**Background**

Schools and flying clubs want a small racing quadcopter that pupils solder together, fly through a video link, crash and repair. We are a small model-aircraft workshop and sell through hobby dealers and school suppliers, who also stock the spares. We expect to sell 1,000 kits a year.

**Goals**

- A four-rotor craft in the 236 mm class, measured between diagonally opposite rotor axes.
- Full thrust at least three times the flying weight. Every motor mount must bear a pull of 7.4 N.
- It carries 300 g on top, battery included, also at full climb.
- No more than 450 g without the battery.
- The camera tilts from level to at least 35° up.
- A pupil can change a broken arm without soldering, and dealers want few kinds of spares.
- A class can open a motor with hand tools and close it again.
- The circuit boards can be seen in the finished craft.
- One pull disconnects the battery.

**Constraints**

- Battery: three cells, 11.1 V, 2,500 mAh, 105 x 35 x 25 mm, 195 g, XT60 plug, held by a 20 mm strap.
- Trade spares must fit: 127 mm propellers with a 5 mm bore, motors with M3 holes on a 16 x 19 mm cross, flight controllers with holes on a 30.5 mm square, and cameras 19 mm wide with M2 side holes.
- With propellers on, it fits a storage tray of 360 x 300 mm.
- It flies outdoors on dry days, over grass.
- Shop price about 300 euros, which leaves 150 euros for parts and work.
- The money for dedicated tooling covers two small tools. The workshop has no extraction for electrically conductive dust.

# The design

**Loads at full climb**

1. Four rotors at 7.4 N pull with 29.6 N. On a 370 g craft with 300 g on top, that is 44 m/s², so the load presses on the deck with 13 N. I design the deck for 15 N.

**A long body between four discs**

2. *Rotor spacing.* A square layout on a 236 mm diagonal puts the axes 167 mm apart. That leaves a lane of 40 mm between the left and right discs, too narrow at the nose, where the camera, its side plates and the deck posts need at least 42 mm. I choose 195 mm across and 133 mm along. The lane becomes 68 mm, and the front and rear discs still clear each other by 6 mm. The blades sweep 322 x 260 mm.

3. *Body.* An H frame fills that lane with a main plate 180 mm long and about 60 mm wide. The deck is 62 mm at its widest, about 4 mm clear of the discs in plan.

**Arms that break one at a time**

4. *Separate arms.* A frame cut in one piece saves screws, but one broken arm scraps it. I use four loose arms of one shape, turned or flipped to each corner, so dealers stock one spare.

5. *Material.* Carbon laminate is stiffer and would allow a thinner arm, but its dust is conductive and the sheet costs more. Phenolic laminate suits the workshop and the price, and insulates under the boards. It needs thickness: 6 mm gives 3 x 7,500 MPa x 324 mm⁴ / (69 mm)³ = 22 N/mm, or 0.34 mm of rise at 7.4 N. At 4 mm the rise would be 1.1 mm.

6. *Clamping.* The arms lie between the main plate and a clamp plate, both 2 mm. Three M3 x 12 screws per arm enter knurled nuts pressed into the main plate. All are reached from below with the boards in place.

**Motors that a class can open**

7. *Size.* A bought wound stator, 22 mm across and 5 mm high, gives 2,300 rpm/V and 4.1 mN m/A. The propeller takes 0.08 N m at 20,500 rpm; 20 A gives 0.082 N m. That margin is too thin for an estimate: the current must be measured before release, and the propeller's pitch cut if it passes 20 A. Full throttle is for seconds. The steady rating is 15 A and 0.06 N m.

8. *Own housing.* A complete bought motor saves work, but its fits aren't ours to set. Here the outer bearing rings are pressed in, while the 2.99 mm shaft slides through the inner rings. With the clip out, the bell pulls off by hand.

9. *Force paths.* Motor torque passes from flux ring to bell cap to propeller, never through the thin journal. The pull passes from nut to shaft, clip, washer and lower bearing, which bears on a rib in the aluminium base.

10. *Nuts.* Anticlockwise rotors have right-hand threads and clockwise ones left-hand, so propeller drag tightens every nut.

**Boards, deck and camera**

11. *Board stack.* One combined board would be lower, but a burnt motor stage would scrap all of it. The distribution board lies lowest, then the speed controller, then the flight controller on silicone dampers, all on the 30.5 mm square. The stack screws end 5 mm below the deck.

12. *Deck.* Clear polycarbonate, 2 mm thick, shows the boards. If a 26 mm strip between the middle posts took all 15 N, it would see 15 x 45/4 / 17.3 = 10 MPa and sag 0.7 mm.

13. *Posts.* Six aluminium posts weigh 10 g. Brass ones would weigh 33 g, and the difference is a third of the mass still in hand.

14. *Camera.* It hangs between two upright plates on M2 screws. One pair is the pivot; the other runs in arc slots that stop the tilt at 0 and 40°. Tightening them holds the angle.

15. *Power and leads.* Full throttle draws 80 A, and 60 A is the steady limit. The XT60 plug bears 60 A, and 100 A for seconds, so it serves as the only isolator. On a free lead it could swing into a disc if a pupil forgot to stow it, and a blade would cut the live lead. So it is bonded and tied to the main plate's truss, 26 mm clear of the discs, with its mouth to the rear. The battery lies with its lead to the rear too, and the lead comes down to the plug through the deck's rear opening, whose sides are 15 mm clear of the discs. Motor leads run in sleeves along the arms and are tied at the roots. Signal leads have keyed plugs.

**Making 1,000 kits a year**

- Plates, arms, camera plates and deck: routed from sheet, with no dedicated tool. Inside corners are rounded for the cutter, and tab slots have relieved ends.
- Motor bases and bell caps: turned from aluminium bar, then milled and anodised. Die casting would need tools that the budget lacks.
- Flux rings: turned from mild steel tube, 1.1 mm thick when finished. Shafts: turned from 420 stainless steel, hardened and ground.
- Propellers: moulded in polycarbonate. Twisted blades are slow to machine, so both tools go here, one for each hand. The hub has 1° of draft, and its bore is reamed afterwards.
- Boards: FR4, assembled in panels.
- Bought: stators, magnets, bearings, camera, receiver, antennas, plugs and fasteners.

**Assembly and service**

1. In the workshop, press the bearings into each base and bond on the stator. Press the shaft into the cap, then bond on the ring and 14 magnets. Balance the bell, slide it in, and fit washer and clip.
2. Fit press nuts, stack screws and posts to the main plate, then clamp the arms.
3. Screw on the motors from below. Tape in the receiver.
4. Stack the boards, soldering each before the next covers it. The battery plug is bonded to the main plate and tied through its windows before the speed controller goes on. The motor leads get their sleeves and heat-shrink before they are soldered to the speed controller, and are tied down before the flight controller goes on.
5. Fit the camera between its plates. Hang the video transmitter under the deck, plug in its leads, and screw the deck down.
6. Test with the propellers off, at first through a current limiter, then fit them.

To change an arm, cut its tie, take out four motor screws and three arm screws, loosen the neighbouring arm screws and slide it out. The motor stays on its leads. Changing a lower board does need soldering.

**Check against the brief**

- 236 mm class: met, √(195² + 133²) = 236 mm.
- Tray of 360 x 300 mm: met, 322 x 260 mm.
- Dry days, over grass: not shown. The blades turn about 28 mm above the ground, so taller grass can jam them on landing; the controller's cut-out must be tested for that.
- 450 g: to be weighed. The estimate is 370 to 380 g.
- Thrust of three times the weight: to be tested. An estimated 690 g a rotor gives 4 x 690 / 670 = 4.1.
- 7.4 N at each mount: met by calculation. The arm's worst section sees 7.4 x 57 / 108 = 4 MPa, and the shaft's clip groove 2 MPa. The laminate breaks near 100 MPa and the hardened shaft yields above 1,000 MPa, which covers the notches too.
- 300 g on top: met by calculation, 10 MPa in the deck, which yields near 60 MPa.
- Camera tilt: met, 0 to 40°.
- Arm change without soldering, few spares: met, one arm shape.
- Motor opened by hand: met, once it is unscrewed from the arm.
- Boards visible: met with the battery off.
- One pull to disconnect: to be tested. Bond and tie must hold the plug against the pull, and the pack's lead must reach it, which takes 60 to 80 mm.
- Battery: fit not shown. Its tail just touches the two antenna ties, without play for a pack over 35 mm wide, so the deck's rear opening must be widened.
- Trade spares: met at the given sizes. A camera with only one M2 hole a side fits on the pivot screws, but loses the tilt stops.
- Two tools, no conductive dust: met.
- 150 euros: not costed; parts and work must be priced before release. Phenolic sheet, one arm shape and bought stators serve it.

Weak spots still open:

- The speed controller loses about 14 W at full throttle and needs the air of flight. High throttle on the bench must last only seconds. Its temperature in flight has yet to be measured.
- The arm's first vibration is estimated near 125 Hz, or 7,500 rpm, not far below hover at about 9,300 rpm. Balanced bells and the dampers must cope; to be tested. If they don't, the arm's section must change.
- Phenolic arms are less tough in a crash than carbon. Drop tests must show whether they need more width.
- The lens stands nearly 2 mm ahead of the frame when tilted, so a head-on crash reaches it first. The main plate's nose must grow past it.
- The battery circuit has no fuse, as is usual on such craft, so a solder bridge or a crushed lead can start a fire. After any soldering or hard crash, the battery must first be connected through a current limiter, with the propellers off. Schools and clubs must be asked whether they take it so; if not, a fuse must go into the plus lead.
- Nothing on the frame holds the pack's own lead. If it is longer than the 60 to 80 mm it needs, it can bulge out below the deck into a disc and be cut live. The slack must be taped to the pack before the first flight, and the balance lead with it. A holder for both on the deck isn't in the model yet, and must be added.

design.py (build123d, millimetres) builds the pieces and their assembly, and ends with product, the parts list, where each made piece names the folder of its shop programs. Its other words: bodies: what moves as one, the first standing still; joins: how the copies of a body hold; joints: a tree, each at 0 in the pose drawn; holds_by: the pair that keeps a setting, or hand, or load; stops: copies that meet at the end of a range; cables: drawn only; order: each copy with the way it comes from, and how far; show: about six seconds of the product at work; carries: the load of its use; yearly: how many are made in a year; spec: the ratings, loads, sizes and flows of such a product; drives: what moves each axis; tools: tool points with their payload; balances: it walks, flies, swims or balances. Part 1 of 2:

FILE: design.py
"""236 mm H-frame FPV racing quadcopter, without battery and guards. x to the right, y toward the nose, z up."""
from functools import cache
from math import cos, pi, radians, sin, tan

from build123d import *


# ---------------------------------------------------------------- axes
MOTOR_X, MOTOR_Y = 97.5, 66.5
# name, side, end, turning (1 anticlockwise from above), angle of the first blade
ROTORS = [("front left", -1, 1, -1, 95), ("front right", 1, 1, 1, 38), ("rear right", 1, -1, -1, 82), ("rear left", -1, -1, 1, 90)]
CAMERA_TILT, CAMERA_TILT_MAX = 33, 40

# ---------------------------------------------------------------- frame
PLATE_T, POST_L = 2, 33  # with arms and deck, a body 45 high
ARM_T = 6
HEAD_H = 1.65  # the craft stands on the heads of its arm screws
Z_CLAMP = HEAD_H
Z_ARM = Z_CLAMP + PLATE_T
Z_MAIN = Z_ARM + ARM_T
Z_FLOOR = Z_MAIN + PLATE_T
Z_DECK = Z_FLOOR + POST_L
Z_TOP = Z_DECK + PLATE_T
M3_CLEAR, M2_CLEAR, HEAD_CLEAR, PRESS_NUT_D = 3.2, 2.2, 6.5, 4.2
PRESS_NUT_HEAD, PRESS_NUT_T, PRESS_NUT_SHANK, PRESS_NUT_BITE = 5.6, 1.5, 1.5, 0.08  # M3 broaching nut for laminate
EDGE_R, WINDOW_R = 3, 1.8
HALF_W, WAIST_W = 28.5, 26.5
BODY_END = [(HALF_W, 80), (30, 84), (29.5, 90), (20.5, 90), (15, 86.5)]
BODY_WAIST = [(HALF_W, -43), (WAIST_W, -38), (WAIST_W, -25), (HALF_W, -19)]
CLAMP_END, CLAMP_FORK = 73, [(6, -61), (17.5, -73)]
MIDDLE_WINDOWS = [[(0, -36), (16, -20.5), (16, -16.5)], [(0, -42), (11.8, -56.7)]]
SIDE_WINDOW = [(3.3, -39.7), (12, -30), (15.5, -30), (15.5, -50), (10.3, -50)]
TAIL_WINDOW = [(2.4, -61), (6, -61), (21.8, -77.6), (2.4, -77.6)]
CROSS_SLOT_Y, CROSS_SLOT_L, CROSS_SLOT_W = -12.5, 30, 4.5
SLANT_SLOT_AT, SLANT_SLOT_L, SLANT_SLOT_W = (16.7, -64), 15.5, 4
POST_X, POST_Y, POST_D, POST_EDGE = 22.5, 81, 5.5, 0.15
POSTS = [(s * POST_X, y) for s in (-1, 1) for y in (-POST_Y, 0, POST_Y)]
POST_THREAD, POST_DRILL = 8, 10.5

# The front right arm where it lies; the other three are the same piece, turned or flipped.
ARM_INNER = [(20, 39.5), (27, 39.5), (37.5, 44.3), (41, 49.7), (73, 56), (77.5, 56), (82, 52.8), (95, 54)]
ARM_OUTER = [(92, 78), (84, 72), (56, 68.6), (49, 69.3), (37, 67), (31.5, 67), (26.5, 69.5)]
ARM_ROOT = [(12, 55), (12, 51.5), (17, 50.5)]
ARM_SCREWS = [(23.5, 45), (18, 54.5), (24, 60.5)]
ARM_ANGLE, PAD_R, CLIP_HOLE = 7.5, 14, 8
MOTOR_HOLES = (16, 19)  # 22-size motor mount: four M3 on a 16 x 19 cross
TIE_X, TIE_Y, TIE_W, TIE_T, TIE_HEAD = 33.5, 54, 2.5, 1, (4.6, 4, 4)
TIE_SLOT_L, TIE_SLOT_W = 5, 2.4

DECK_HALF_W = 28
DECK_EDGE = [(15, -82.5), (20, -86), (29.5, -86), (DECK_HALF_W, -77), (DECK_HALF_W, 22), (31, 28), (31, 54), (HALF_W, 62),
             (HALF_W, 78), (30.5, 87), (20, 87), (15, 83.5), (10, 83.5), (10, 65.5)]
DECK_WINDOW_Y, DECK_WINDOW = 56.5, (26, 11)
LEAD_SLOT_AT, LEAD_SLOT_L, LEAD_SLOT_W = (19.5, 55), 13, 3
BAY_Y, BAY = -43.5, (37, 61)  # the deck is open over the truss
# The 105 x 35 battery lies flat ahead of the bay, with its middle between the frame's and the strap's; only its tail, 40 at most, overhangs.
STRAP_SLOT_AT, STRAP_SLOT_L, STRAP_SLOT_W = (20, 16), 23, 2.5  # for a 20 mm strap
GUARD_HOLE_Y, TAIL_HOLE_AT = 73.5, (8.5, -78.5)
BUTTON_AT, BUTTON_HOLE = (-14.6, -6.5), 4  # a pin reaches the flight controller's boot button

# ---------------------------------------------------------------- camera
PIVOT_Y, PIVOT_H, LOCK_R = 76, POST_L / 2, 5  # the lock screw stands above the pivot, where a key passes the post at any tilt
CHEEK_X, CHEEK_BACK, CHEEK_FOOT, CHEEK_NOSE, CHEEK_FLAT = 13.5, -11.5, 6.5, 9.5, 12
TAB_L, TAB_PLAY, RELIEF_R, SLOT_RELIEF = 8, 0.05, 1.1, 1.6
TAB_SLOT_W = PLATE_T + 0.3  # the tabs are as thick as the sheet comes
CHEEK_NIP = 0.1  # the cheeks are this much taller than the posts, so the deck screws clamp them
TAB_Y = PIVOT_Y + CHEEK_BACK + TAB_L / 2
CHEEK_SLOT_X, CHEEK_SLOT = -7.8, (18, 3)
CAMERA_W, CAMERA_BACK, CAMERA_FRONT, CAMERA_THREAD = 19, -5, 7.5, 5  # 19 mm micro camera mount, M2 side holes
BEZEL_W, BEZEL_H, BEZEL_T, BEZEL_SCREWS = 25, 21, 2, (18, 14)
LENS_D, LENS_NECK, LENS_L, GLASS_D = 14, 12, 5, 11
CAMERA_SPACER = (4.5, M2_CLEAR, CHEEK_X - CAMERA_W / 2)

# ---------------------------------------------------------------- 2205 outrunner; heights from the top of the arm
BELL_D, SEAT_Z, SEAT_D = 27.9, 18, 12
BASE_D, BASE_T, NOTCH_W, NOTCH_R = 27, 4, 7, 10.5
COLUMN_D, COLUMN_H, SHOULDER_D, RIB_D = 10, 12, 11.5, 6.8
BEARING_BORE, BEARING_D, BEARING_W = 3, 8, 4  # 693ZZ
INNER_RING_D, OUTER_RING_BORE, SHIELD_SUNK = 4.4, 6.9, 0.25
BALL_D, BALL_CIRCLE, RACE_D = 1.6, 5.5, 1.64  # the balls run in a groove of the inner ring
STATOR_D, STATOR_H, STATOR_Z, TEETH = 22, 5, 6, 12
YOKE_D, TOOTH_W, SHOE_T, SLOT_MOUTH = 13, 1.7, 0.8, 1.4
COIL_ROOT, COIL_TIP, END_TURN = 3.1, 4.5, 1.4
RING_BORE, RING_Z, RING_H, RING_CHAMFER = 25.7, 4.5, 8, 0.2
POLES, AIR_GAP, MAGNET_H, MAGNET_ARC = 14, 0.25, 5.3, 19
SPIGOT_H, RECESS_D, RECESS_Z = 1.5, 23.6, 13.5
COMB_H, COMB_ARC = 1.5, MAGNET_ARC + 0.4  # teeth under the spigot space the magnets, with 0.08 of play
RIM_Z, RIM_CHAMFER, CONE_Z = 14.8, 0.6, 16.6
SPOKES, SPOKE_W, VENT_R, VENT_CORNER = 6, 4.2, (8.8, 11.4), 1.1
SHAFT_D, SHAFT_OUT, THREAD_L, THREAD_PITCH, THREAD_CHAMFER = 5, 14, 9, 0.8, 0.6  # 5 mm propeller seat, M5
HOLLOW_D, HOLLOW_L, DRILL_POINT = 2, 5, 140  # the shaft's end is hollow, to a depth
COLLAR_D, COLLAR_T, STEP_D = 6.5, 0.9, 4.2
WASHER_D, WASHER_T = 5, 0.3
CLIP_GROOVE, CLIP_D, CLIP_T, GROOVE_W, SHAFT_TAIL = 2.3, 6, 0.6, 0.7, 1  # DIN 6799 size 2.3
PRESS, GLUE, LEAD_IN = 0.03, 0.04, 0.3
BEARING_SEAT = BEARING_D - 0.01  # 8 N7: the outer rings are pressed in
JOURNAL_D = BEARING_BORE - 0.01  # the shaft slides through the inner rings
CAP_Z = RING_Z + RING_H - SPIGOT_H
COMB_Z = CAP_Z - COMB_H
GROOVE_Z = -WASHER_T - GROOVE_W
SHAFT_END, SHAFT_TOP = GROOVE_Z - SHAFT_TAIL, SEAT_Z + SHAFT_OUT
BASE_HOLES = [(MOTOR_HOLES[k % 2] / 2 * cos(radians(45 + 90 * k)), MOTOR_HOLES[k % 2] / 2 * sin(radians(45 + 90 * k))) for k in range(4)]
NUT_AF, NUT_H, NUT_FLANGE, NUT_FLANGE_T, NUT_HEX_H = 8, 5.5, 11, 0.9, 4

# ---------------------------------------------------------------- 5 x 4.5 three-blade propeller
BLADES, PROP_PITCH, ROOT_ANGLE = 3, 114, 28
HUB_D, HUB_H, HUB_BORE, HUB_DRAFT = 13, 7, 5.03, 1  # reamed to pass over the M5 thread
POCKET_R, POCKET_W, POCKET_ARC, POCKET_H = 4.5, 1.4, 60, 5
BLADE_Z, BLADE_EDGE, CAMBER = 3.4, 0.6, 0.035
# radius, trailing edge, leading edge, thickness
BLADE = [(4, -3.7, 3.7, 2.8), (10, -4.2, 4.6, 2.5), (18, -4.8, 5.4, 2.1), (27, -5, 5.9, 1.9), (36, -4.9, 5.9, 1.7), (45, -4.4, 5, 1.5),
         (52, -3.7, 3.8, 1.4), (57, -3.1, 2.5, 1.3), (60.5, -2.5, 1.3, 1.2), (62.5, -2, 0.3, 1.1), (63.5, -1.6, -0.4, 0.9)]

# ---------------------------------------------------------------- boards; places on a board are from its middle
STACK_Y, STACK_PITCH, BOARD_T = 25, 30.5, 1.6  # 30.5 mm flight stack
STACK_HOLES = [(a * STACK_PITCH / 2, b * STACK_PITCH / 2) for a in (-1, 1) for b in (-1, 1)]
STUDS = [(x, STACK_Y + y) for x, y in STACK_HOLES]
PDB_W, ESC_W, FC_W = 36, 42, 37
NUT_T, LOW_SPACER, HIGH_SPACER_L = 2.4, (5, M3_CLEAR, 7), 6  # the upper spacers are threaded, and clamp the two power boards
DAMPER_D, DAMPER_NECK, DAMPER_FOOT, DAMPER_HEAD = 6, 4, 2, 1.5
SQUEEZE = 0.25  # of each flange: the lock nuts go one turn past touching the dampers, and hold by their inserts
Z_PDB = Z_FLOOR + NUT_T
Z_ESC = Z_PDB + BOARD_T + LOW_SPACER[2]
Z_DAMPER = Z_ESC + BOARD_T + HIGH_SPACER_L - SQUEEZE
Z_FC = Z_DAMPER + DAMPER_FOOT
Z_LOCK_NUT = Z_FC + BOARD_T + DAMPER_HEAD - SQUEEZE
POWER_HOLE, PHASE_HOLE, CAPACITOR_HOLE = 3, 1.6, 0.8
BATTERY_PADS = [(-7.5, -14.5), (0, -14.5)]  # plus, minus
LINK_PADS = [(-15, -4), (-15, 4)]  # plus, minus
CAPACITOR_PADS = [(9, -15.5), (5.5, -15.5)]  # plus, minus
PHASE_PITCH, PHASE_Y = 4, 19
VTX_Y, VTX_W, VTX_L, VTX_R, VTX_HOLE_AT = 53.5, 34, 20, 2, (14.5, -7)
PDB_R, ESC_R, FC_R = ((w - STACK_PITCH) / 2 for w in (PDB_W, ESC_W, FC_W))
# Sockets: series, ways, place, angle (0 faces -y, 90 faces +x), side of the board
SOCKETS = {"pdb 5 V": ("SH", 2, (14.6, 7.5), 90, 1), "esc signals": ("SH", 8, (17.6, 0), 90, 1),
           "fc 5 V": ("SH", 2, (15.1, -8.5), 90, 1), "fc signals": ("SH", 8, (15.1, 0), 90, -1), "fc receiver": ("SH", 3, (15.1, -2), 90, 1),
           "fc video": ("SH upright", 6, (6.3, 10.8), 0, 1), "vtx video": ("GH", 6, (0.5, 3.5), 0, 1), "vtx camera": ("SH", 3, (12.4, 3.8), 180, 1)}
# JST series: pitch, width beyond the pins, height of the way in, and its mouth from the socket's origin
JST = {"SH": (1, 0.5, 1.3, (0, -2.6, 1.46)), "GH": (1.25, 1.7, 2, (0, -2.5, 1.81)), "SH upright": (1, 0.5, 1.3, (0, 0.45, 2.9))}
JST_NOSE, JST_NECK, JST_GRIP, JST_SIZES = 1.1, 0.3, 2, [("SH", 2), ("SH", 3), ("SH", 6), ("SH", 8), ("GH", 6)]
ANTENNA_SOCKET = (-13.5, 4)  # U.FL, under the video transmitter
VTX_SPACER = (4, M2_CLEAR, 5)
SUNK_HEAD_D, SUNK = 4.48, 0.1  # ISO 10642 M2: the transmitter's screw heads lie below the battery's bed
SINK_D = SUNK_HEAD_D + 2 * SUNK
Z_VTX = Z_DECK - VTX_SPACER[2] - BOARD_T
VTX_SCREWS = [(s * VTX_HOLE_AT[0], VTX_Y + VTX_HOLE_AT[1]) for s in (-1, 1)]
RECEIVER_Y, RECEIVER, TAPE_T = 56, (26, 14, 5), 1
CAPACITOR_AT, CAPACITOR_D, CAPACITOR_L = (-9, -6.3), 8, 20

# ---------------------------------------------------------------- harness and antennas
SLEEVE_W, SLEEVE_H, SLEEVE_WALL, SHRINK_WALL = 9, 4.4, 0.4, 0.4
SHRINK_L, SHORT_SHRINK_L, SHRINK_LAP, SHRINK_NECK = 13, 7, 4, 0.7
LEAD_D, LEAD_PITCH, BATTERY_WIRE, SIGNAL_WIRE, COAX = 2, 2.2, 3.3, 0.8, 1.1
SLEEVE_START = 23.5  # from the motor's axis
Z_SLEEVE = Z_MAIN + SLEEVE_H / 2 + SHRINK_WALL
# Way of each sleeve after the motor, as if on the front right arm: x, y, height over the arm's own level. It ends straight.
FRONT_WAY = [(55, 61.9, 0), (TIE_X, 60.2, 1.9), (27, 59.8, 4), (23.2, 59.6, 5.3)]
REAR_WAY = {-1: [(48, 63.5, 0.2), (TIE_X, 61.3, 2.7), (24, 52, 4.2), (21, 40, 4.5), (21.4, 28.5, 5), (21.6, 24.5, 5.3)],
            1: [(48, 63.5, 0.2), (TIE_X, 61.3, 2.7), (22, 53, 4.2), (17.6, 42, 4.5), (17.3, 31, 5), (17.3, 27, 5.3)]}
# The battery plug lies on the truss with its mouth to the rear, 26 clear of the discs. The pack's lead comes down to it through the deck's open bay.
PLUG_W, PLUG_H, PLUG_L, PLUG_PITCH, PIN_D = 15.6, 8, 16, 7.2, 3.5  # XT60
PLUG_AT, PLUG_WAY, PLUG_ACROSS = (0, -36, Z_FLOOR + PLUG_H / 2), (0, -1, 0), (-1, 0, 0)
PLUG_TIE_Y = -40.5  # where the truss's side windows let the tie through
INLINE_AT, INLINE = (26.5, 33.5, Z_FLOOR + 26), (5, 7.5, 3)  # plug and socket in the 5 V lead
WHIP_X, WHIP_Y, WHIP_L, WHIP_D, WHIP_TIE_Y = -28.8, 42, 84, 6.5, -23
DIPOLE_X, DIPOLE_Y, DIPOLE_D, DIPOLE_TIE_Y = 21, -12, 3.6, -20.5
DIPOLE_BOOT, DIPOLE_TUBE, DIPOLE_TIP = 25, 22, 8

UP = (Align.CENTER, Align.CENTER, Align.MIN)


def mirrored(half):
    """An outline from its right half."""
    return half + [(-x, y) for x, y in reversed(half) if x]


def four(points):
    return [(a * x, b * y) for a in (-1, 1) for b in (-1, 1) for x, y in points]


def rounded(points, radius):
    with BuildSketch() as shape:
        with BuildLine():
            Polyline(points, close=True)
        make_face()
        fillet(shape.vertices(), radius)
    return shape.sketch


# ================================================================ frame
@cache
def truss():
    """The windows that main plate and clamp plate share."""
    with BuildSketch() as windows:
        for half in MIDDLE_WINDOWS:
            add(rounded(mirrored(half), WINDOW_R))
        add(rounded(SIDE_WINDOW, WINDOW_R))
        with Locations((0, CROSS_SLOT_Y)):
            SlotOverall(CROSS_SLOT_L, CROSS_SLOT_W)
        with Locations(SLANT_SLOT_AT):
            SlotOverall(SLANT_SLOT_L, SLANT_SLOT_W, rotation=-45)
        add(rounded([(-x, y) for x, y in SIDE_WINDOW], WINDOW_R))
        with Locations((-SLANT_SLOT_AT[0], SLANT_SLOT_AT[1])):
            SlotOverall(SLANT_SLOT_L, SLANT_SLOT_W, rotation=45)
    return windows.sketch


@cache
def tab_slots():
    with BuildSketch() as slots:
        with Locations([(s * (CHEEK_X + PLATE_T / 2), TAB_Y) for s in (-1, 1)]):
            Rectangle(TAB_SLOT_W, TAB_L + TAB_PLAY)
            with GridLocations(0, TAB_L + TAB_PLAY - SLOT_RELIEF, 1, 2):  # the cutter runs past the tab's square corners
                SlotCenterToCenter(TAB_SLOT_W, SLOT_RELIEF)
    return slots.sketch


def make_main_plate():
    with BuildPart() as plate:
        with BuildSketch():
            add(rounded(mirrored([(x, -y) for x, y in reversed(BODY_END)] + BODY_WAIST + BODY_END), EDGE_R))
            add(truss(), mode=Mode.SUBTRACT)
            for s in (-1, 1):
                add(rounded([(s * x, y) for x, y in TAIL_WINDOW], WINDOW_R), mode=Mode.SUBTRACT)
            add(tab_slots(), mode=Mode.SUBTRACT)
        extrude(amount=PLATE_T)
        with Locations(POSTS + STUDS):
            Hole(M3_CLEAR / 2)
        with Locations(four(ARM_SCREWS)):
            Hole(PRESS_NUT_D / 2)
    return plate.part


def make_clamp_plate():
    with BuildPart() as plate:
        with BuildSketch():
            add(rounded(mirrored(CLAMP_FORK + [(HALF_W, -CLAMP_END)] + BODY_WAIST + [(HALF_W, CLAMP_END)]), EDGE_R))
            add(truss(), mode=Mode.SUBTRACT)
        extrude(amount=PLATE_T)
        with Locations(four(ARM_SCREWS)):
            Hole(M3_CLEAR / 2)
        with Locations(STUDS + [p for p in POSTS if not p[1]]):  # a key reaches the screws above
            Hole(HEAD_CLEAR / 2)
    return plate.part


def make_arm():
    """Its origin is the middle of the frame."""
    with BuildPart() as arm:
        with BuildSketch() as outline:
            with BuildLine():
                Polyline(ARM_OUTER + ARM_ROOT + ARM_INNER, close=True)
            make_face()
            with Locations((MOTOR_X, MOTOR_Y)):
                Circle(PAD_R)
            fillet(outline.vertices().filter_by(lambda v: v.X < MOTOR_X), 2)
            with Locations((MOTOR_X, MOTOR_Y)):
                with PolarLocations(sum(MOTOR_HOLES) / 4, 4, ARM_ANGLE + 45):
                    SlotCenterToCenter((MOTOR_HOLES[1] - MOTOR_HOLES[0]) / 2, M3_CLEAR, mode=Mode.SUBTRACT)
            with Locations((TIE_X, TIE_Y)):
                SlotOverall(TIE_SLOT_L, TIE_SLOT_W, mode=Mode.SUBTRACT)
        extrude(amount=ARM_T)
        with Locations((MOTOR_X, MOTOR_Y)):
            Hole(CLIP_HOLE / 2)
        with Locations(ARM_SCREWS):
            Hole(M3_CLEAR / 2)
    return arm.part


def make_deck():
    with BuildPart() as deck:
        with BuildSketch():
            add(rounded(mirrored(DECK_EDGE), WINDOW_R))
            with Locations((0, DECK_WINDOW_Y)):
                RectangleRounded(*DECK_WINDOW, WINDOW_R, mode=Mode.SUBTRACT)
            with Locations((0, BAY_Y)):
                RectangleRounded(*BAY, EDGE_R, mode=Mode.SUBTRACT)
            with Locations(mirrored([LEAD_SLOT_AT])):
                SlotOverall(LEAD_SLOT_L, LEAD_SLOT_W, rotation=90, mode=Mode.SUBTRACT)
            with Locations(mirrored([STRAP_SLOT_AT])):
                SlotOverall(STRAP_SLOT_L, STRAP_SLOT_W, rotation=90, mode=Mode.SUBTRACT)
            add(tab_slots(), mode=Mode.SUBTRACT)
        extrude(amount=PLATE_T)
        with Locations(POSTS + four([(POST_X, GUARD_HOLE_Y)]) + mirrored([TAIL_HOLE_AT])):
            Hole(M3_CLEAR / 2)
        with Locations([(x, y, PLATE_T) for x, y in VTX_SCREWS]):
            CounterSinkHole(M2_CLEAR / 2, SINK_D / 2, counter_sink_angle=90)
        with Locations((BUTTON_AT[0], STACK_Y + BUTTON_AT[1])):
            Hole(BUTTON_HOLE / 2)
    return deck.part


def make_cheek():
    """Camera side plate: x runs toward the nose and y up, from the pivot."""
    high, tab_top, tab_end = (POST_L + CHEEK_NIP) / 2, POST_L / 2 + PLATE_T, CHEEK_BACK + TAB_L
    with BuildPart() as cheek:
        with BuildSketch() as outline:
            upper = [(CHEEK_NOSE, CHEEK_FLAT / 2), (CHEEK_FOOT, high), (tab_end, high), (tab_end, tab_top), (CHEEK_BACK, tab_top)]
            Polygon(*upper, *[(x, -y) for x, y in reversed(upper)], align=None)
            fillet(outline.vertices().filter_by(lambda v: v.X > 0), 2)
            fillet(outline.vertices().filter_by(lambda v: abs(v.Y) > high + 1), 0.5)
            with Locations([(tab_end + RELIEF_R, s * high) for s in (-1, 1)]):  # the tabs seat fully
                Circle(RELIEF_R, mode=Mode.SUBTRACT)
            with Locations((CHEEK_SLOT_X, 0)):
                SlotOverall(*CHEEK_SLOT, rotation=90, mode=Mode.SUBTRACT)
            with BuildLine(mode=Mode.PRIVATE) as swing:
                CenterArc((0, 0), LOCK_R, 90, CAMERA_TILT_MAX)
            SlotArc(swing.wire(), M2_CLEAR, mode=Mode.SUBTRACT)
        extrude(amount=PLATE_T)
        Hole(M2_CLEAR / 2)
    return cheek.part


def make_post():
    with BuildPart() as post:
        Cylinder(POST_D / 2, POST_L, align=UP)
        chamfer(post.edges().filter_by(GeomType.CIRCLE), POST_EDGE)
        for z, turn in ((0, 180), (POST_L, 0)):
            with Locations(Location((0, 0, z), (turn, 0, 0))):
                Hole(1.5, POST_THREAD)
                Hole(1.25, POST_DRILL)
    return post.part


# ================================================================ motor
def turned(profile):
    """A round piece from its half section (radius, height)."""
    with BuildPart() as piece:
        with BuildSketch(Plane.XZ):
            with BuildLine():
                Polyline(profile, close=True)
            make_face()
        revolve(axis=Axis.Z)
    return piece.part


def make_motor_base():
    seat, rib, column, c = BEARING_SEAT / 2, RIB_D / 2, (COLUMN_D - GLUE) / 2, LEAD_IN
    with BuildPart() as base:
        add(turned([(seat + c, 0), (BASE_D / 2 - c, 0), (BASE_D / 2, c), (BASE_D / 2, BASE_T - c), (BASE_D / 2 - c, BASE_T), (SHOULDER_D / 2, BASE_T),
                    (SHOULDER_D / 2, STATOR_Z), (column, STATOR_Z), (column, COLUMN_H - c), (column - c, COLUMN_H), (seat + c, COLUMN_H), (seat, COLUMN_H - c),
                    (seat, COLUMN_H - BEARING_W), (rib, COLUMN_H - BEARING_W), (rib, BEARING_W), (seat, BEARING_W), (seat, c)]))
        with BuildSketch():  # one notch lets the leads out, all four let air in
            with PolarLocations(NOTCH_R + NOTCH_W / 2, 4):
                SlotCenterToCenter(NOTCH_W, NOTCH_W)
            with Locations(BASE_HOLES):
                Circle(1.5)
        extrude(amount=BASE_T, mode=Mode.SUBTRACT)
    return base.part


@cache
def make_stator_core():
    with BuildPart() as core:
        with BuildSketch():
            Circle(STATOR_D / 2)
            Circle(STATOR_D / 2 - SHOE_T, mode=Mode.SUBTRACT)
            with PolarLocations(STATOR_D / 2, TEETH, 180 / TEETH):
                Rectangle(3 * SHOE_T, SLOT_MOUTH, mode=Mode.SUBTRACT)
            with PolarLocations(0, TEETH):
                Rectangle((STATOR_D - SHOE_T) / 2, TOOTH_W, align=(Align.MIN, Align.CENTER))
            Circle(YOKE_D / 2)
            Circle(COLUMN_D / 2, mode=Mode.SUBTRACT)
        extrude(amount=STATOR_H)
    return core.part


def make_winding():
    root, tip = YOKE_D / 2 + 0.1, STATOR_D / 2 - SHOE_T - 0.35
    with BuildPart() as coil:
        for r, width in ((root, COIL_ROOT), (tip, COIL_TIP)):
            with BuildSketch(Plane.YZ.offset(r)):
                with Locations((0, STATOR_H / 2)):
                    RectangleRounded(width, STATOR_H + 2 * END_TURN, 0.45 * width)
        loft()
        with Locations((tip, 0, 0)):
            Box(STATOR_D, TOOTH_W, STATOR_H, align=UP, mode=Mode.SUBTRACT)
    with BuildPart() as winding:
        with PolarLocations(0, TEETH):
            add(coil.part)
        with BuildSketch(Plane.XY.offset(-END_TURN + 0.3)):  # the wires that pass from coil to coil
            Circle(root + 0.7)
            Circle(root - 0.3, mode=Mode.SUBTRACT)
        extrude(amount=0.8)
    return winding.part


def make_outer_ring():
    land, shield, s = OUTER_RING_BORE / 2, INNER_RING_D / 2 + 0.05, SHIELD_SUNK
    with BuildPart() as ring:
        add(turned([(land, 0), (BEARING_D / 2 - 0.15, 0), (BEARING_D / 2, 0.15), (BEARING_D / 2, BEARING_W - 0.15), (BEARING_D / 2 - 0.15, BEARING_W),
                    (land, BEARING_W), (land, BEARING_W - s), (shield, BEARING_W - s), (shield, s), (land, s)]))
        with Locations((0, 0, BEARING_W / 2)):
            Torus(BALL_CIRCLE / 2, BALL_D / 2)
    return ring.part


def make_inner_ring():
    with BuildPart() as ring:
        add(make_tube(INNER_RING_D, BEARING_BORE, BEARING_W))
        with Locations((0, 0, BEARING_W / 2)):
            Torus(BALL_CIRCLE / 2, RACE_D / 2, mode=Mode.SUBTRACT)
    return ring.part


def make_tube(outer, bore, length):
    with BuildPart() as tube:
        Cylinder(outer / 2, length, align=UP)
        Hole(bore / 2)
    return tube.part


def make_flux_ring():
    with BuildPart() as ring:
        Cylinder(BELL_D / 2, RING_H, align=UP)
        Hole(RING_BORE / 2)
        chamfer(ring.edges().filter_by(GeomType.CIRCLE).group_by(Axis.Z)[-1], RING_CHAMFER)
    return ring.part


def make_magnet():
    inner, outer = STATOR_D / 2 + AIR_GAP, (RING_BORE - GLUE) / 2
    with BuildPart() as magnet:
        with BuildSketch(Plane.XZ):
            with Locations((inner, 0)):
                Rectangle(outer - inner, MAGNET_H, align=(Align.MIN, Align.MIN))
        revolve(axis=Axis.Z, revolution_arc=MAGNET_ARC)
    return magnet.part


def make_bell_cap():
    spigot, bore, c, rim = (RING_BORE - GLUE) / 2, SHAFT_D / 2, LEAD_IN, CAP_Z + SPIGOT_H
    with BuildPart() as cap:
        add(turned([(RECESS_D / 2, COMB_Z), (spigot - c, COMB_Z), (spigot, COMB_Z + c), (spigot, rim), (BELL_D / 2, rim), (BELL_D / 2, RIM_Z - RIM_CHAMFER),
                    (BELL_D / 2 - RIM_CHAMFER, RIM_Z), (SEAT_D / 2, CONE_Z), (SEAT_D / 2, SEAT_Z - c), (SEAT_D / 2 - c, SEAT_Z), (bore, SEAT_Z),
                    (bore, RECESS_Z + c), (bore + c, RECESS_Z), (RECESS_D / 2, RECESS_Z)]))
        extrude(cap_vents(), amount=SEAT_Z, mode=Mode.SUBTRACT)
        with BuildSketch():
            with PolarLocations(0, POLES):
                Polygon((0, 0), *[(BELL_D, s * BELL_D * tan(radians(COMB_ARC / 2))) for s in (-1, 1)], align=None)
            Circle(RECESS_D / 2 - 1, mode=Mode.SUBTRACT)
        extrude(amount=CAP_Z, mode=Mode.SUBTRACT)
    return cap.part


@cache
def cap_vents():
    with BuildSketch() as vents:
        Circle(VENT_R[1])
        Circle(VENT_R[0], mode=Mode.SUBTRACT)
        with PolarLocations(0, SPOKES):
            Rectangle(BELL_D, SPOKE_W, align=(Align.MIN, Align.CENTER), mode=Mode.SUBTRACT)
        fillet(vents.vertices(), VENT_CORNER)
    return vents.sketch


def make_shaft():
    """Right-hand and left-hand shafts differ only in their thread."""
    journal, seat, prop, c = JOURNAL_D / 2, (SHAFT_D + PRESS) / 2, SHAFT_D / 2, LEAD_IN
    collar, hollow, floor = RECESS_Z - COLLAR_T, HOLLOW_D / 2, SHAFT_TOP - HOLLOW_L
    return turned([(0, SHAFT_END), (journal - c, SHAFT_END), (journal, SHAFT_END + c), (journal, GROOVE_Z), (CLIP_GROOVE / 2, GROOVE_Z),
                   (CLIP_GROOVE / 2, -WASHER_T), (journal, -WASHER_T), (journal, COLUMN_H), (STEP_D / 2, COLUMN_H), (STEP_D / 2, collar), (COLLAR_D / 2, collar),
                   (COLLAR_D / 2, RECESS_Z), (seat, RECESS_Z), (seat, SEAT_Z - c), (prop, SEAT_Z), (prop, SHAFT_TOP - THREAD_CHAMFER),
                   (prop - THREAD_CHAMFER, SHAFT_TOP), (hollow, SHAFT_TOP), (hollow, floor), (0, floor - hollow / tan(radians(DRILL_POINT / 2)))])


def make_clip():
    with BuildPart() as clip:
        with BuildSketch():
            Circle(CLIP_D / 2)
            Circle(CLIP_GROOVE / 2, mode=Mode.SUBTRACT)
            Rectangle(CLIP_D, 1.94, align=(Align.MIN, Align.CENTER), mode=Mode.SUBTRACT)
            with PolarLocations(CLIP_GROOVE / 2 + 0.2, 2, 115, 260):
                Circle(0.65, mode=Mode.SUBTRACT)
        extrude(amount=CLIP_T)
    return clip.part


# ================================================================ propeller
def chord_line(station, hand, share):
    """The point of a blade's mean line at a share of its chord, from the trailing edge."""
    r, trailing, leading, _ = station
    y = trailing + (leading - trailing) * share
    slope = min(PROP_PITCH / (2 * pi * r), tan(radians(ROOT_ANGLE)))
    return hand * y, BLADE_Z + slope * y + 4 * CAMBER * (leading - trailing) * share * (1 - share)


@cache
def make_propeller(hand, bore=True):
    """hand 1 lifts when it turns anticlockwise, -1 is its mirror image. The bore is finished after moulding."""
    with BuildPart() as blade:
        for station in BLADE:
            # share of the chord, share of the thickness
            mean = [(chord_line(station, hand, s), (BLADE_EDGE + (station[3] - BLADE_EDGE) * t) / 2) for s, t in ((0, 0), (0.3, 0.7), (0.6, 1), (0.85, 0.65), (1, 0))]
            upper, lower = ([(y, z + side * half) for (y, z), half in mean] for side in (1, -1))
            with BuildSketch(Plane.YZ.offset(station[0])):
                with BuildLine():
                    Spline(upper)
                    Line(upper[-1], lower[-1])
                    Spline(lower[::-1])
                    Line(lower[0], upper[0])
                make_face()
        loft()
    with BuildPart() as propeller:
        Cone(HUB_D / 2, HUB_D / 2 - HUB_H * tan(radians(HUB_DRAFT)), HUB_H, align=UP)
        with PolarLocations(0, BLADES):
            add(blade.part)
        with BuildSketch():
            with BuildLine(mode=Mode.PRIVATE) as arc:
                CenterArc((0, 0), POCKET_R, 180 / BLADES - POCKET_ARC / 2, POCKET_ARC)
            with PolarLocations(0, BLADES):
                SlotArc(arc.wire(), POCKET_W)
        extrude(amount=POCKET_H, taper=HUB_DRAFT, mode=Mode.SUBTRACT)
        if bore:
            Hole(HUB_BORE / 2)
    return propeller.part


# ================================================================ boards
def phase_pads(side, end):
    """The three pads of one motor on the speed controller, from the middle outward."""
    return [(side * PHASE_PITCH * (k + 0.5), end * PHASE_Y) for k in range(3)]


def make_board(width, length, corner, *holes):
    with BuildPart() as board:
        with BuildSketch():
            RectangleRounded(width, length, corner)
        extrude(amount=BOARD_T)
        for places, d in holes:
            with Locations(places):
                Hole(d / 2)
    return board.part


def make_distribution_board():
    # It and the speed controller lie under the flight controller
    return make_board(PDB_W, PDB_W, PDB_R, (STACK_HOLES, M3_CLEAR), (BATTERY_PADS + LINK_PADS, POWER_HOLE), (CAPACITOR_PADS, CAPACITOR_HOLE))


def make_speed_controller():
    phases = [p for _, side, end, *_ in ROTORS for p in phase_pads(side, end)]
    return make_board(ESC_W, ESC_W, ESC_R, (STACK_HOLES, M3_CLEAR), (LINK_PADS, POWER_HOLE), (phases, PHASE_HOLE))


def make_flight_controller():
    return make_board(FC_W, FC_W, FC_R, (STACK_HOLES, DAMPER_NECK))


def make_video_transmitter():
    return make_board(VTX_W, VTX_L, VTX_R, (mirrored([VTX_HOLE_AT]), M2_CLEAR))


# ================================================================ bought parts
def make_button_screw(length):
    """ISO 7380 M3."""
    with BuildPart() as screw:
        with BuildSketch(Plane.XZ):
            with BuildLine():
                Polyline((1.15, HEAD_H), (0, HEAD_H), (0, -length), (1.15, -length), (1.5, 0.36 - length), (1.5, 0), (2.85, 0), (2.85, 0.25))
                RadiusArc((2.85, 0.25), (1.15, HEAD_H), -3.2)
            make_face()
        revolve(axis=Axis.Z)
        with BuildSketch(Plane.XY.offset(HEAD_H)):
            RegularPolygon(1, 6, major_radius=False)
        extrude(amount=-1.1, mode=Mode.SUBTRACT)
    return screw.part


def make_cap_screw(length):
    """ISO 4762 M2."""
    with BuildPart() as screw:
        add(turned([(0, -length), (0.75, -length), (1, 0.24 - length), (1, 0), (1.9, 0), (1.9, 1.8), (1.75, 2), (0, 2)]))
        with BuildSketch(Plane.XY.offset(2)):
            RegularPolygon(0.75, 6, major_radius=False)
        extrude(amount=-1.1, mode=Mode.SUBTRACT)
    return screw.part


def make_sunk_screw(length):
    """ISO 10642 M2; its origin is the top of its head."""
    head = SUNK_HEAD_D / 2
    with BuildPart() as screw:
        add(turned([(0, -length), (0.75, -length), (1, 0.24 - length), (1, 1 - head), (head, 0), (0, 0)]))
        with BuildSketch():
            RegularPolygon(0.65, 6, major_radius=False)
        extrude(amount=-0.75, mode=Mode.SUBTRACT)
    return screw.part


def make_nut(d, flats, height):
    with BuildPart() as nut:
        with BuildSketch():
            RegularPolygon(flats / 2, 6, major_radius=False)
        extrude(amount=height)
        c = flats / 10
        add(turned([(d / 2, 0), (flats / 2, 0), (flats / 2 + c, 0.8 * c), (flats / 2 + c, height - 0.8 * c), (flats / 2, height), (d / 2, height)]), mode=Mode.INTERSECT)
    return nut.part


def make_lock_nut(d, flats, hexagon, height):
    """ISO 10511."""
    with BuildPart() as nut:
        add(make_nut(d, flats, hexagon))
        add(turned([(d / 2, hexagon), (0.475 * flats, hexagon), (0.475 * flats, height - 0.075 * flats), (0.4 * flats, height), (d / 2, height)]))
    return nut.part


def make_press_nut():
    # The shank's knurl, 4.7 over its teeth, cuts its own grooves in the laminate, and is drawn as a plain tight shank
    shank, head, c = (PRESS_NUT_D + PRESS_NUT_BITE) / 2, PRESS_NUT_HEAD / 2, LEAD_IN
    return turned([(1.5, -PRESS_NUT_SHANK), (shank - c, -PRESS_NUT_SHANK), (shank, c - PRESS_NUT_SHANK), (shank, 0), (head, 0), (head, PRESS_NUT_T), (1.5, PRESS_NUT_T)])


def make_propeller_nut():
    with BuildPart() as nut:
        add(make_nut(SHAFT_D, NUT_AF, NUT_HEX_H))
        add(turned([(SHAFT_D / 2, 0), (NUT_FLANGE / 2, 0), (NUT_FLANGE / 2, NUT_FLANGE_T), (3.8, 1.5), (3.8, NUT_H - 0.6), (3.2, NUT_H), (SHAFT_D / 2, NUT_H)]))
    return nut.part


def make_damper():
    """As it is before it is squeezed."""
    flange, neck, high, c = DAMPER_D / 2, DAMPER_NECK / 2, DAMPER_FOOT + BOARD_T + DAMPER_HEAD, LEAD_IN
    return turned([(1.5, 0), (flange - c, 0), (flange, c), (flange, DAMPER_FOOT), (neck, DAMPER_FOOT), (neck, high - DAMPER_HEAD), (flange, high - DAMPER_HEAD),
                   (flange, high - c), (flange - c, high), (1.5, high)])


def make_camera():
    """It looks along y; the origin is its pivot."""
    with BuildPart() as camera:
        with BuildSketch(Plane.XZ.offset(-CAMERA_BACK)):
            RectangleRounded(CAMERA_W, CAMERA_W, 2)
        extrude(amount=CAMERA_BACK - CAMERA_FRONT)
        chamfer(camera.edges().group_by(Axis.Y)[0], 0.8)
        with BuildSketch(Plane.XZ.offset(-CAMERA_FRONT)):
            RectangleRounded(BEZEL_W, BEZEL_H, 4)
        extrude(amount=-BEZEL_T)
        with BuildSketch(Plane.XZ.offset(-CAMERA_FRONT - BEZEL_T)):
            Circle(LENS_NECK / 2)
        extrude(amount=-LENS_L)
        with BuildSketch(Plane.XZ.offset(-CAMERA_FRONT - BEZEL_T - 1.5)):
            Circle(LENS_D / 2)
        extrude(amount=1.5 - LENS_L)
        chamfer(camera.edges().group_by(Axis.Y)[-1], 0.6)
        with BuildSketch(Plane.XZ.offset(-CAMERA_FRONT - BEZEL_T - LENS_L)):
            Circle(GLASS_D / 2)
        extrude(amount=0.5, mode=Mode.SUBTRACT)
        with Locations([Location((s * CAMERA_W / 2, 0, z), (0, s * 90, 0)) for s in (-1, 1) for z in (0, LOCK_R)]):
            Hole(1, CAMERA_THREAD)
    return camera.part


def make_dome(d, edge, height):
    """The lens's front glass, and the heads of the camera's own case screws."""
    with BuildPart() as dome:
        with BuildSketch(Plane.XZ):
            with BuildLine():
                Polyline((0, height), (0, 0), (d / 2, 0), (d / 2, edge))
                TangentArc((0, height), (d / 2, edge), tangent=(1, 0))
            make_face()
        revolve(axis=Axis.Z)
    return dome.part


def make_block(size, corner):
    with BuildPart() as block:
        with BuildSketch():
            RectangleRounded(size[0], size[1], corner)
        extrude(amount=size[2])
    return block.part


def make_inline_plug():
    """Plug and socket, mated."""
    with BuildPart() as plug:
        add(make_block(INLINE, 0.4))
        with Locations((0, -INLINE[1] / 4, INLINE[2])):  # latch
            Box(INLINE[0] / 2, INLINE[1] / 3, 1)
    return plug.part


def make_jst_plug(series, ways):
    """Its nose, keyed by two bevels, lies below z = 0, in the socket. The contacts are left out"""
    pitch, spare, high, _ = JST[series]
    with BuildPart() as plug:
        with BuildSketch(Plane.XY.offset(-JST_NOSE)) as nose:
            Rectangle(ways * pitch + spare, high)
            chamfer(nose.vertices().group_by(Axis.Y)[-1], 0.4)
        extrude(amount=JST_NOSE + JST_NECK)
        with BuildSketch(Plane.XY.offset(JST_NECK)):
            RectangleRounded(ways * pitch + spare + 1.5, high + 1.1, 0.3)
        extrude(amount=JST_GRIP)
    return plug.part


def make_capacitor():
    r = CAPACITOR_D / 2
    return turned([(0, 0), (r - 0.5, 0), (r, 0.5), (r, CAPACITOR_L - 3.2), (r - 0.4, CAPACITOR_L - 2.5), (r, CAPACITOR_L - 1.8), (r, CAPACITOR_L - 0.5),
                   (r - 0.5, CAPACITOR_L), (0, CAPACITOR_L)])


def make_plug_shell():
    """Male XT60; its mouth points along z, and the bevelled side is minus."""
    def outline(wall):
        w, h = PLUG_W / 2 - wall, PLUG_H / 2 - wall
        return rounded([(w, -h), (w, h), (2.4 - w, h), (-w, h - 2.4), (-w, 2.4 - h), (2.4 - w, -h)], 0.7)
    with BuildPart() as shell:
        extrude(outline(0), amount=PLUG_L, dir=(0, 0, 1))
        with BuildSketch(Plane.XY.offset(PLUG_L)):
            add(outline(0.8))
        extrude(amount=-PLUG_L / 2, mode=Mode.SUBTRACT)
        with Locations([(0, s * PLUG_H / 2, 1.5) for s in (-1, 1)]):  # finger grips
            Box(8, 0.8, 5.5, align=UP, mode=Mode.SUBTRACT)
        with GridLocations(PLUG_PITCH, 0, 2, 1):
            Hole(PIN_D / 2)
    return shell.part


def make_plug_pin():
    r = PIN_D / 2
    return turned([(0, -2), (r, -2), (r, PLUG_L - 1.8), (r - 0.7, PLUG_L - 1), (0, PLUG_L - 1)])


def make_rod(d, length):
    with BuildPart() as rod:
        Cylinder(d / 2, length, align=UP)
        fillet(rod.edges().filter_by(GeomType.CIRCLE), d / 5)
    return rod.part


# ================================================================ harness
@cache
def sleeve_way(side, end):
    """Middle line of a motor's sleeve."""
    inward = Vector(-cos(radians(ARM_ANGLE)), -sin(radians(ARM_ANGLE)))
    start = [Vector(MOTOR_X, MOTOR_Y, Z_SLEEVE) + inward * (SLEEVE_START + k * SHRINK_LAP) for k in (0, 1)]
    way = start + [Vector(x, y, Z_SLEEVE + z) for x, y, z in (FRONT_WAY if end > 0 else REAR_WAY[side])]
    way = [Vector(side * p.X, end * p.Y, p.Z) for p in way]
    with BuildLine() as line:
        Line(way[:2])
        Spline(way[1:-1], tangents=(way[1] - way[0], way[-1] - way[-2]))
        Line(way[-2:])
    return line.wire()


def across(way, share, turn=1):
    """The plane square to a way, with its x level."""
    along = way % share * turn
    return Plane(way @ share, x_dir=Vector(0, 0, 1).cross(along), z_dir=along)


def make_sleeve(side, end):
    way, steps = sleeve_way(side, end), 24
    with BuildPart() as sleeve:
        for wall, mode in ((0, Mode.ADD), (SLEEVE_WALL, Mode.SUBTRACT)):
            for k in range(steps + 1):
                with BuildSketch(across(way, (1 - cos(pi * k / steps)) / 2)):
                    SlotOverall(SLEEVE_W - 2 * wall, SLEEVE_H - 2 * wall)
            loft(mode=mode)
    return sleeve.part


def make_heat_shrink(length):
    """It grips the sleeve below z = 0, and the leads above."""
    with BuildPart() as shrink:
        for wall, mode in ((SHRINK_WALL, Mode.ADD), (0, Mode.SUBTRACT)):
            for z, neck in ((-SHRINK_LAP, 0), (0.3, 0), (2, SHRINK_NECK), (length - SHRINK_LAP, SHRINK_NECK)):
                with BuildSketch(Plane.XY.offset(z)):
                    SlotOverall(SLEEVE_W + 2 * wall - neck / 2, SLEEVE_H + 2 * wall - 2 * neck)
            loft(ruled=True, mode=mode)
    return shrink.part


def make_tie(loop, head_at):
    """A cable tie drawn tight round the outline loop, in the plane xy."""
    with BuildPart() as tie:
        with BuildSketch():
            add(loop)
            offset(amount=TIE_T)
        extrude(amount=TIE_W / 2, both=True)
        with Locations(head_at):
            Box(TIE_HEAD[1], TIE_HEAD[2], TIE_HEAD[0])
        extrude(loop, amount=TIE_HEAD[0], both=True, mode=Mode.SUBTRACT)
    return tie.part


def make_arm_tie(top):
    """x is the distance from the frame's cross line, y the height."""
    inner, outer = TIE_Y + TIE_SLOT_W / 2, ARM_OUTER[4][1]
    with BuildSketch() as loop:
        with Locations((inner, Z_ARM)):
            Rectangle(outer - inner, top - Z_ARM, align=(Align.MIN, Align.MIN))
        fillet(loop.vertices().group_by(Axis.Y)[-1], SLEEVE_H / 2)
    return make_tie(loop.sketch, (outer + TIE_HEAD[1] / 2, Z_MAIN))


def make_antenna_tie(x, d, above, head_at):
    """It passes round a rail of the deck and the antenna; x is outward, y up from the deck's underside."""
    slot = BAY[0] / 2
    with BuildSketch() as loop:
        with BuildLine(mode=Mode.PRIVATE) as held:
            Polyline((slot, 0), (DECK_HALF_W, 0), (DECK_HALF_W, PLATE_T), (slot, PLATE_T), close=True)
            CenterArc((x, PLATE_T + d / 2 if above else -d / 2), d / 2, 0, 360)
        make_hull(held.edges())
    return make_tie(loop.sketch, head_at)


def make_plug_tie():
    """It passes round the battery plug and the truss below; y is up from the main plate's underside."""
    high = PLATE_T + PLUG_H
    with BuildSketch() as loop:
        with Locations((0, high / 2)):
            Rectangle(PLUG_W, high)
    return make_tie(loop.sketch, (-PLUG_W / 2 - TIE_HEAD[1] / 2, high / 2))


# ================================================================ places
def motor_place(side, end):
    """x of a motor points along its arm, toward the body."""
    return Location((side * MOTOR_X, end * MOTOR_Y, Z_MAIN), (0, 0, 90 + side * 90 + side * end * ARM_ANGLE))


def arm_place(side, end):
    if side == end:
        return Location((0, 0, Z_ARM), (0, 0, 90 - side * 90))
    return Location((0, 0, Z_MAIN), (180, 0, 90 - side * 90))


def from_below(x, y, z):
    return Location((x, y, z), (180, 0, 0))


def rising(x, y, z):
    """For pieces drawn with y up, in a plane of constant x; their z points to the right."""
    return Plane((x, y, z), x_dir=(0, 1, 0), z_dir=(1, 0, 0)).location


def rearward(x, y, z):
    return Location((x, y, z), (90, 0, 0))


def socket_place(name):
    """The mouth of a socket: x along its pins, z out of it."""
    series, _, (x, y), angle, side = SOCKETS[name]
    middle, z = {"pdb": (STACK_Y, Z_PDB), "esc": (STACK_Y, Z_ESC), "fc": (STACK_Y, Z_FC), "vtx": (VTX_Y, Z_VTX)}[name.split()[0]]
    face = Location((x, middle + y, z + BOARD_T * (side > 0)), (0, 0, angle)) * Rot(0, 90 - 90 * side, 0)
    return face * Pos(JST[series][3]) * Rot(0 if "upright" in series else 90, 0, 0)


def plugs(series, ways):
    """The sockets that take one size of plug."""
    return [name for name, socket in SOCKETS.items() if (socket[0][:2], socket[1]) == (series, ways)]


MOTORS = [motor_place(side, end) for _, side, end, *_ in ROTORS]
BELLS = [Location((side * MOTOR_X, end * MOTOR_Y, Z_MAIN), (0, 0, angle)) for _, side, end, _, angle in ROTORS]
BELLS_OF = {hand: [at for at, rotor in zip(BELLS, ROTORS) if rotor[3] == hand] for hand in (1, -1)}
WAYS = [sleeve_way(side, end) for _, side, end, *_ in ROTORS]
PIVOT = (0, PIVOT_Y, Z_FLOOR + PIVOT_H)
CAMERA = Location(PIVOT, (CAMERA_TILT, 0, 0))
CAMERA_SIDES = [CAMERA * Pos(0, 0, z) * Rot(0, s * 90, 0) for s in (-1, 1) for z in (0, LOCK_R)]
CAMERA_FACE = CAMERA * Pos(0, CAMERA_FRONT + BEZEL_T, 0) * Rot(-90, 0, 0)
PLUG = Plane(PLUG_AT, x_dir=Vector(PLUG_WAY).cross(Vector(PLUG_ACROSS)).cross(Vector(PLUG_WAY)), z_dir=PLUG_WAY).location
Z_WHIP, Z_DIPOLE, Z_RECEIVER = Z_TOP + WHIP_D / 2, Z_DECK - DIPOLE_D / 2, Z_FLOOR + TAPE_T + RECEIVER[2] / 2

if __name__ == "__main__":
    arm, post, cheek, press_nut = make_arm(), make_post(), make_cheek(), make_press_nut()
    base, core, winding, cap, ring, magnet = make_motor_base(), make_stator_core(), make_winding(), make_bell_cap(), make_flux_ring(), make_magnet()
    shaft, clip, washer, prop_nut = make_shaft(), make_clip(), make_tube(WASHER_D, 3.1, WASHER_T), make_propeller_nut()
    outer_ring, inner_ring = make_outer_ring(), make_inner_ring()
    propeller = {hand: make_propeller(hand) for hand in (1, -1)}
    screw = {length: make_button_screw(length) for length in (8, 10, 12, 30)}
    cap_screw, sunk_screw, m2_nut, m3_nut = make_cap_screw(10), make_sunk_screw(12), make_lock_nut(2, 4, 1.6, 2.2), make_lock_nut(3, 5.5, 2.4, 4)

    nylon_nut, high_spacer = make_nut(3, 5.5, NUT_T), make_nut(3, 5.5, HIGH_SPACER_L)
    low_spacer, vtx_spacer, camera_spacer = (make_tube(*size) for size in (LOW_SPACER, VTX_SPACER, CAMERA_SPACER))
    damper, case_screw, pin = make_damper(), make_dome(3.6, 0.3, 1), make_plug_pin()
    shrink, short_shrink = make_heat_shrink(SHRINK_L), make_heat_shrink(SHORT_SHRINK_L)
    front_tie, rear_tie = (make_arm_tie(Z_SLEEVE + way[1][2] + SLEEVE_H / 2 + 0.35) for way in (FRONT_WAY, REAR_WAY[1]))
    jst = {size: make_jst_plug(*size) for size in JST_SIZES}
    bearing_seats = [Pos(0, 0, z) for z in (0, COLUMN_H - BEARING_W)]
    assembly = Compound(children=[
        Location((0, 0, Z_MAIN)) * make_main_plate(),  # Main plate-1
        Location((0, 0, Z_CLAMP)) * make_clamp_plate(),  # Clamp plate-1
        *[arm_place(side, end) * arm for _, side, end, *_ in ROTORS],  # Arm
        *[Location((x, y, Z_FLOOR)) * press_nut for x, y in four(ARM_SCREWS)],  # Press nut
        *[from_below(x, y, Z_CLAMP) * screw[12] for x, y in four(ARM_SCREWS)],  # Arm screw
        *[Location((x, y, Z_FLOOR)) * post for x, y in POSTS],  # Post
        *[from_below(x, y, Z_MAIN) * screw[8] for x, y in POSTS],  # Post screw
        Location((0, 0, Z_DECK)) * make_deck(),  # Deck-1
        *[Location((x, y, Z_TOP)) * screw[8] for x, y in POSTS],  # Deck screw
        *[at * base for at in MOTORS],  # Motor base
        *[at * from_below(x, y, -ARM_T) * screw[10] for at in MOTORS for x, y in BASE_HOLES],  # Motor screw
        *[at * Pos(0, 0, STATOR_Z) * core for at in MOTORS],  # Stator core
        *[at * Pos(0, 0, STATOR_Z) * winding for at in MOTORS],  # Stator winding
        *[at * seat * outer_ring for at in MOTORS for seat in bearing_seats],  # Bearing outer ring
        *[at * seat * inner_ring for at in MOTORS for seat in bearing_seats],  # Bearing inner ring
        *[at * cap for at in BELLS],  # Bell cap
        *[at * Pos(0, 0, RING_Z) * ring for at in BELLS],  # Flux ring
        *[at * Pos(0, 0, CAP_Z - MAGNET_H) * Rot(0, 0, k * 360 / POLES - MAGNET_ARC / 2) * magnet for at in BELLS for k in range(POLES)],  # Magnet
        *[at * shaft for at in BELLS_OF[1]],  # Shaft RH
        *[at * shaft for at in BELLS_OF[-1]],  # Shaft LH
        *[at * Pos(0, 0, -WASHER_T) * washer for at in BELLS],  # Shaft washer
        *[at * Pos(0, 0, -WASHER_T - CLIP_T) * clip for at in MOTORS],  # Shaft clip
        *[at * Pos(0, 0, SEAT_Z) * propeller[1] for at in BELLS_OF[1]],  # Propeller CCW
        *[at * Pos(0, 0, SEAT_Z) * propeller[-1] for at in BELLS_OF[-1]],  # Propeller CW
        *[at * Pos(0, 0, SEAT_Z + HUB_H) * prop_nut for at in BELLS_OF[1]],  # Propeller nut RH
        *[at * Pos(0, 0, SEAT_Z + HUB_H) * prop_nut for at in BELLS_OF[-1]],  # Propeller nut LH
        *[from_below(x, y, Z_MAIN) * screw[30] for x, y in STUDS],  # Stack screw
        *[Location((x, y, Z_FLOOR)) * nylon_nut for x, y in STUDS],  # Stack nut
        Location((0, STACK_Y, Z_PDB)) * make_distribution_board(),  # Distribution board-1
        *[Location((x, y, Z_PDB + BOARD_T)) * low_spacer for x, y in STUDS],  # Lower spacer
        Location((0, STACK_Y, Z_ESC)) * make_speed_controller(),  # Speed controller-1
        *[Location((x, y, Z_ESC + BOARD_T)) * high_spacer for x, y in STUDS],  # Upper spacer
        *[Location((x, y, Z_DAMPER)) * damper for x, y in STUDS],  # Damper
        Location((0, STACK_Y, Z_FC)) * make_flight_controller(),  # Flight controller-1
        *[Location((x, y, Z_LOCK_NUT)) * m3_nut for x, y in STUDS],  # Stack lock nut
        Location((*CAPACITOR_AT, Z_FLOOR + CAPACITOR_D / 2), (0, 90, 0)) * make_capacitor(),  # Capacitor-1
        Location((0, VTX_Y, Z_VTX)) * make_video_transmitter(),  # Video transmitter-1
        *[Location((x, y, Z_VTX + BOARD_T)) * vtx_spacer for x, y in VTX_SCREWS],  # Transmitter spacer
        *[Location((x, y, Z_TOP - SUNK)) * sunk_screw for x, y in VTX_SCREWS],  # Transmitter screw
        *[from_below(x, y, Z_VTX) * m2_nut for x, y in VTX_SCREWS],  # Transmitter nut
        Location((0, RECEIVER_Y, Z_FLOOR)) * make_block((RECEIVER[0] - 2, RECEIVER[1] - 2, TAPE_T), 1),  # Foam tape-1
        Location((0, RECEIVER_Y, Z_FLOOR + TAPE_T)) * make_block(RECEIVER, 1.5),  # Receiver-1
        *[rising(x, *PIVOT[1:]) * cheek for x in (-CHEEK_X - PLATE_T, CHEEK_X)],  # Cheek
        CAMERA * make_camera(),  # Camera-1
        CAMERA_FACE * Pos(0, 0, LENS_L - 0.5) * make_dome(GLASS_D, 0.3, 1.1),  # Camera glass-1
        *[CAMERA_FACE * Pos(x, y, 0) * case_screw for x, y in four([(BEZEL_SCREWS[0] / 2, BEZEL_SCREWS[1] / 2)])],  # Camera case screw
        *[at * Pos(0, 0, CAMERA_W / 2) * camera_spacer for at in CAMERA_SIDES],  # Camera spacer
        *[at * Pos(0, 0, CHEEK_X + PLATE_T) * cap_screw for at in CAMERA_SIDES],  # Camera screw
        make_sleeve(-1, 1),  # Front left sleeve-1
        make_sleeve(1, 1),  # Front right sleeve-1
        make_sleeve(1, -1),  # Rear right sleeve-1
        make_sleeve(-1, -1),  # Rear left sleeve-1
        *[plane.location * shrink for plane in [across(way, 0, -1) for way in WAYS] + [across(way, 1) for way in WAYS[2:]]],  # Heat shrink
        *[across(way, 1).location * short_shrink for way in WAYS[:2]],  # Short heat shrink
        *[rising(s * TIE_X, 0, 0) * front_tie for s in (-1, 1)],  # Front tie
        *[Rot(0, 0, 180) * rising(s * TIE_X, 0, 0) * rear_tie for s in (-1, 1)],  # Rear tie
        rearward(WHIP_X, WHIP_Y, Z_WHIP) * make_rod(WHIP_D, WHIP_L),  # Video antenna-1
        rearward(0, WHIP_TIE_Y, Z_DECK) * Rot(0, 180, 0) * make_antenna_tie(-WHIP_X, WHIP_D, True, (-WHIP_X - 1.5, PLATE_T + WHIP_D + 1)),  # Video antenna tie-1
        rearward(DIPOLE_X, DIPOLE_Y, Z_DIPOLE) * make_rod(DIPOLE_D, DIPOLE_BOOT),  # Receiver antenna boot-1
        rearward(DIPOLE_X, DIPOLE_Y - DIPOLE_BOOT, Z_DIPOLE) * make_rod(DIPOLE_D - 0.8, DIPOLE_TUBE),  # Receiver antenna tube-1
        rearward(DIPOLE_X, DIPOLE_Y - DIPOLE_BOOT - DIPOLE_TUBE, Z_DIPOLE) * make_rod(DIPOLE_D - 0.4, DIPOLE_TIP),  # Receiver antenna tip-1
        rearward(0, DIPOLE_TIE_Y, Z_DECK) * make_antenna_tie(DIPOLE_X, DIPOLE_D, False, (DECK_HALF_W + 1, 1)),  # Receiver antenna tie-1
        PLUG * make_plug_shell(),  # Battery plug-1
        *[PLUG * Pos(s * PLUG_PITCH / 2, 0, 0) * pin for s in (1, -1)],  # Battery plug pin
        Location(INLINE_AT) * make_inline_plug(),  # Inline plug-1
        *[socket_place(name) * jst["SH", 2] for name in plugs("SH", 2)],  # Plug SH2
        *[socket_place(name) * jst["SH", 3] for name in plugs("SH", 3)],  # Plug SH3
        *[socket_place(name) * jst["SH", 6] for name in plugs("SH", 6)],  # Plug SH6
        *[socket_place(name) * jst["SH", 8] for name in plugs("SH", 8)],  # Plug SH8
        *[socket_place(name) * jst["GH", 6] for name in plugs("GH", 6)],  # Plug GH6
        rearward(0, PLUG_TIE_Y, Z_MAIN) * make_plug_tie(),  # Battery plug tie-1
    ])


# ================================================================ product
def copies(piece, *numbers):
    """copies("Post", 6) is all six; copies("Post", 2, 4) the second to the fourth."""
    return [f"{piece}-{n}" for n in (range(1, numbers[0] + 1) if len(numbers) == 1 else range(numbers[0], numbers[1] + 1))]


def made(folder, material, finish, **more):
    return {"folder": folder, "material": material, "finish": finish, **more}


def bought(name, material, finish, grams, **more):
    return {"bought": name, "material": material, "finish": finish, "grams": grams, **more}


def thread(male, d, pitch, start, end, **more):
    return {"male": male, "d": d, "pitch": pitch, "from": list(start), "to": list(end), **more}


def put(what, way=None, travel=60, **more):
    step = {"put": [what] if isinstance(what, str) else what, **more}
    return {**step, "from": list(way), "travel": travel} if way else step


def rotor_copies(n):
    """The names of what turns with rotor n, counted from 1."""
    hand = ROTORS[n - 1][3]
    twin = [r[3] for r in ROTORS[:n]].count(hand)
    thread_hand, turning = ("RH", "CCW") if hand > 0 else ("LH", "CW")
    return {"shaft": f"Shaft {thread_hand}-{twin}", "propeller": f"Propeller {turning}-{twin}", "nut": f"Propeller nut {thread_hand}-{twin}",
            "cap": f"Bell cap-{n}", "ring": f"Flux ring-{n}", "washer": f"Shaft washer-{n}", "clip": f"Shaft clip-{n}"}


def magnets(n):
    return copies("Magnet", POLES * (n - 1) + 1, POLES * n)


def bearing(k):
    return [f"Bearing outer ring-{k}", f"Bearing inner ring-{k}"]
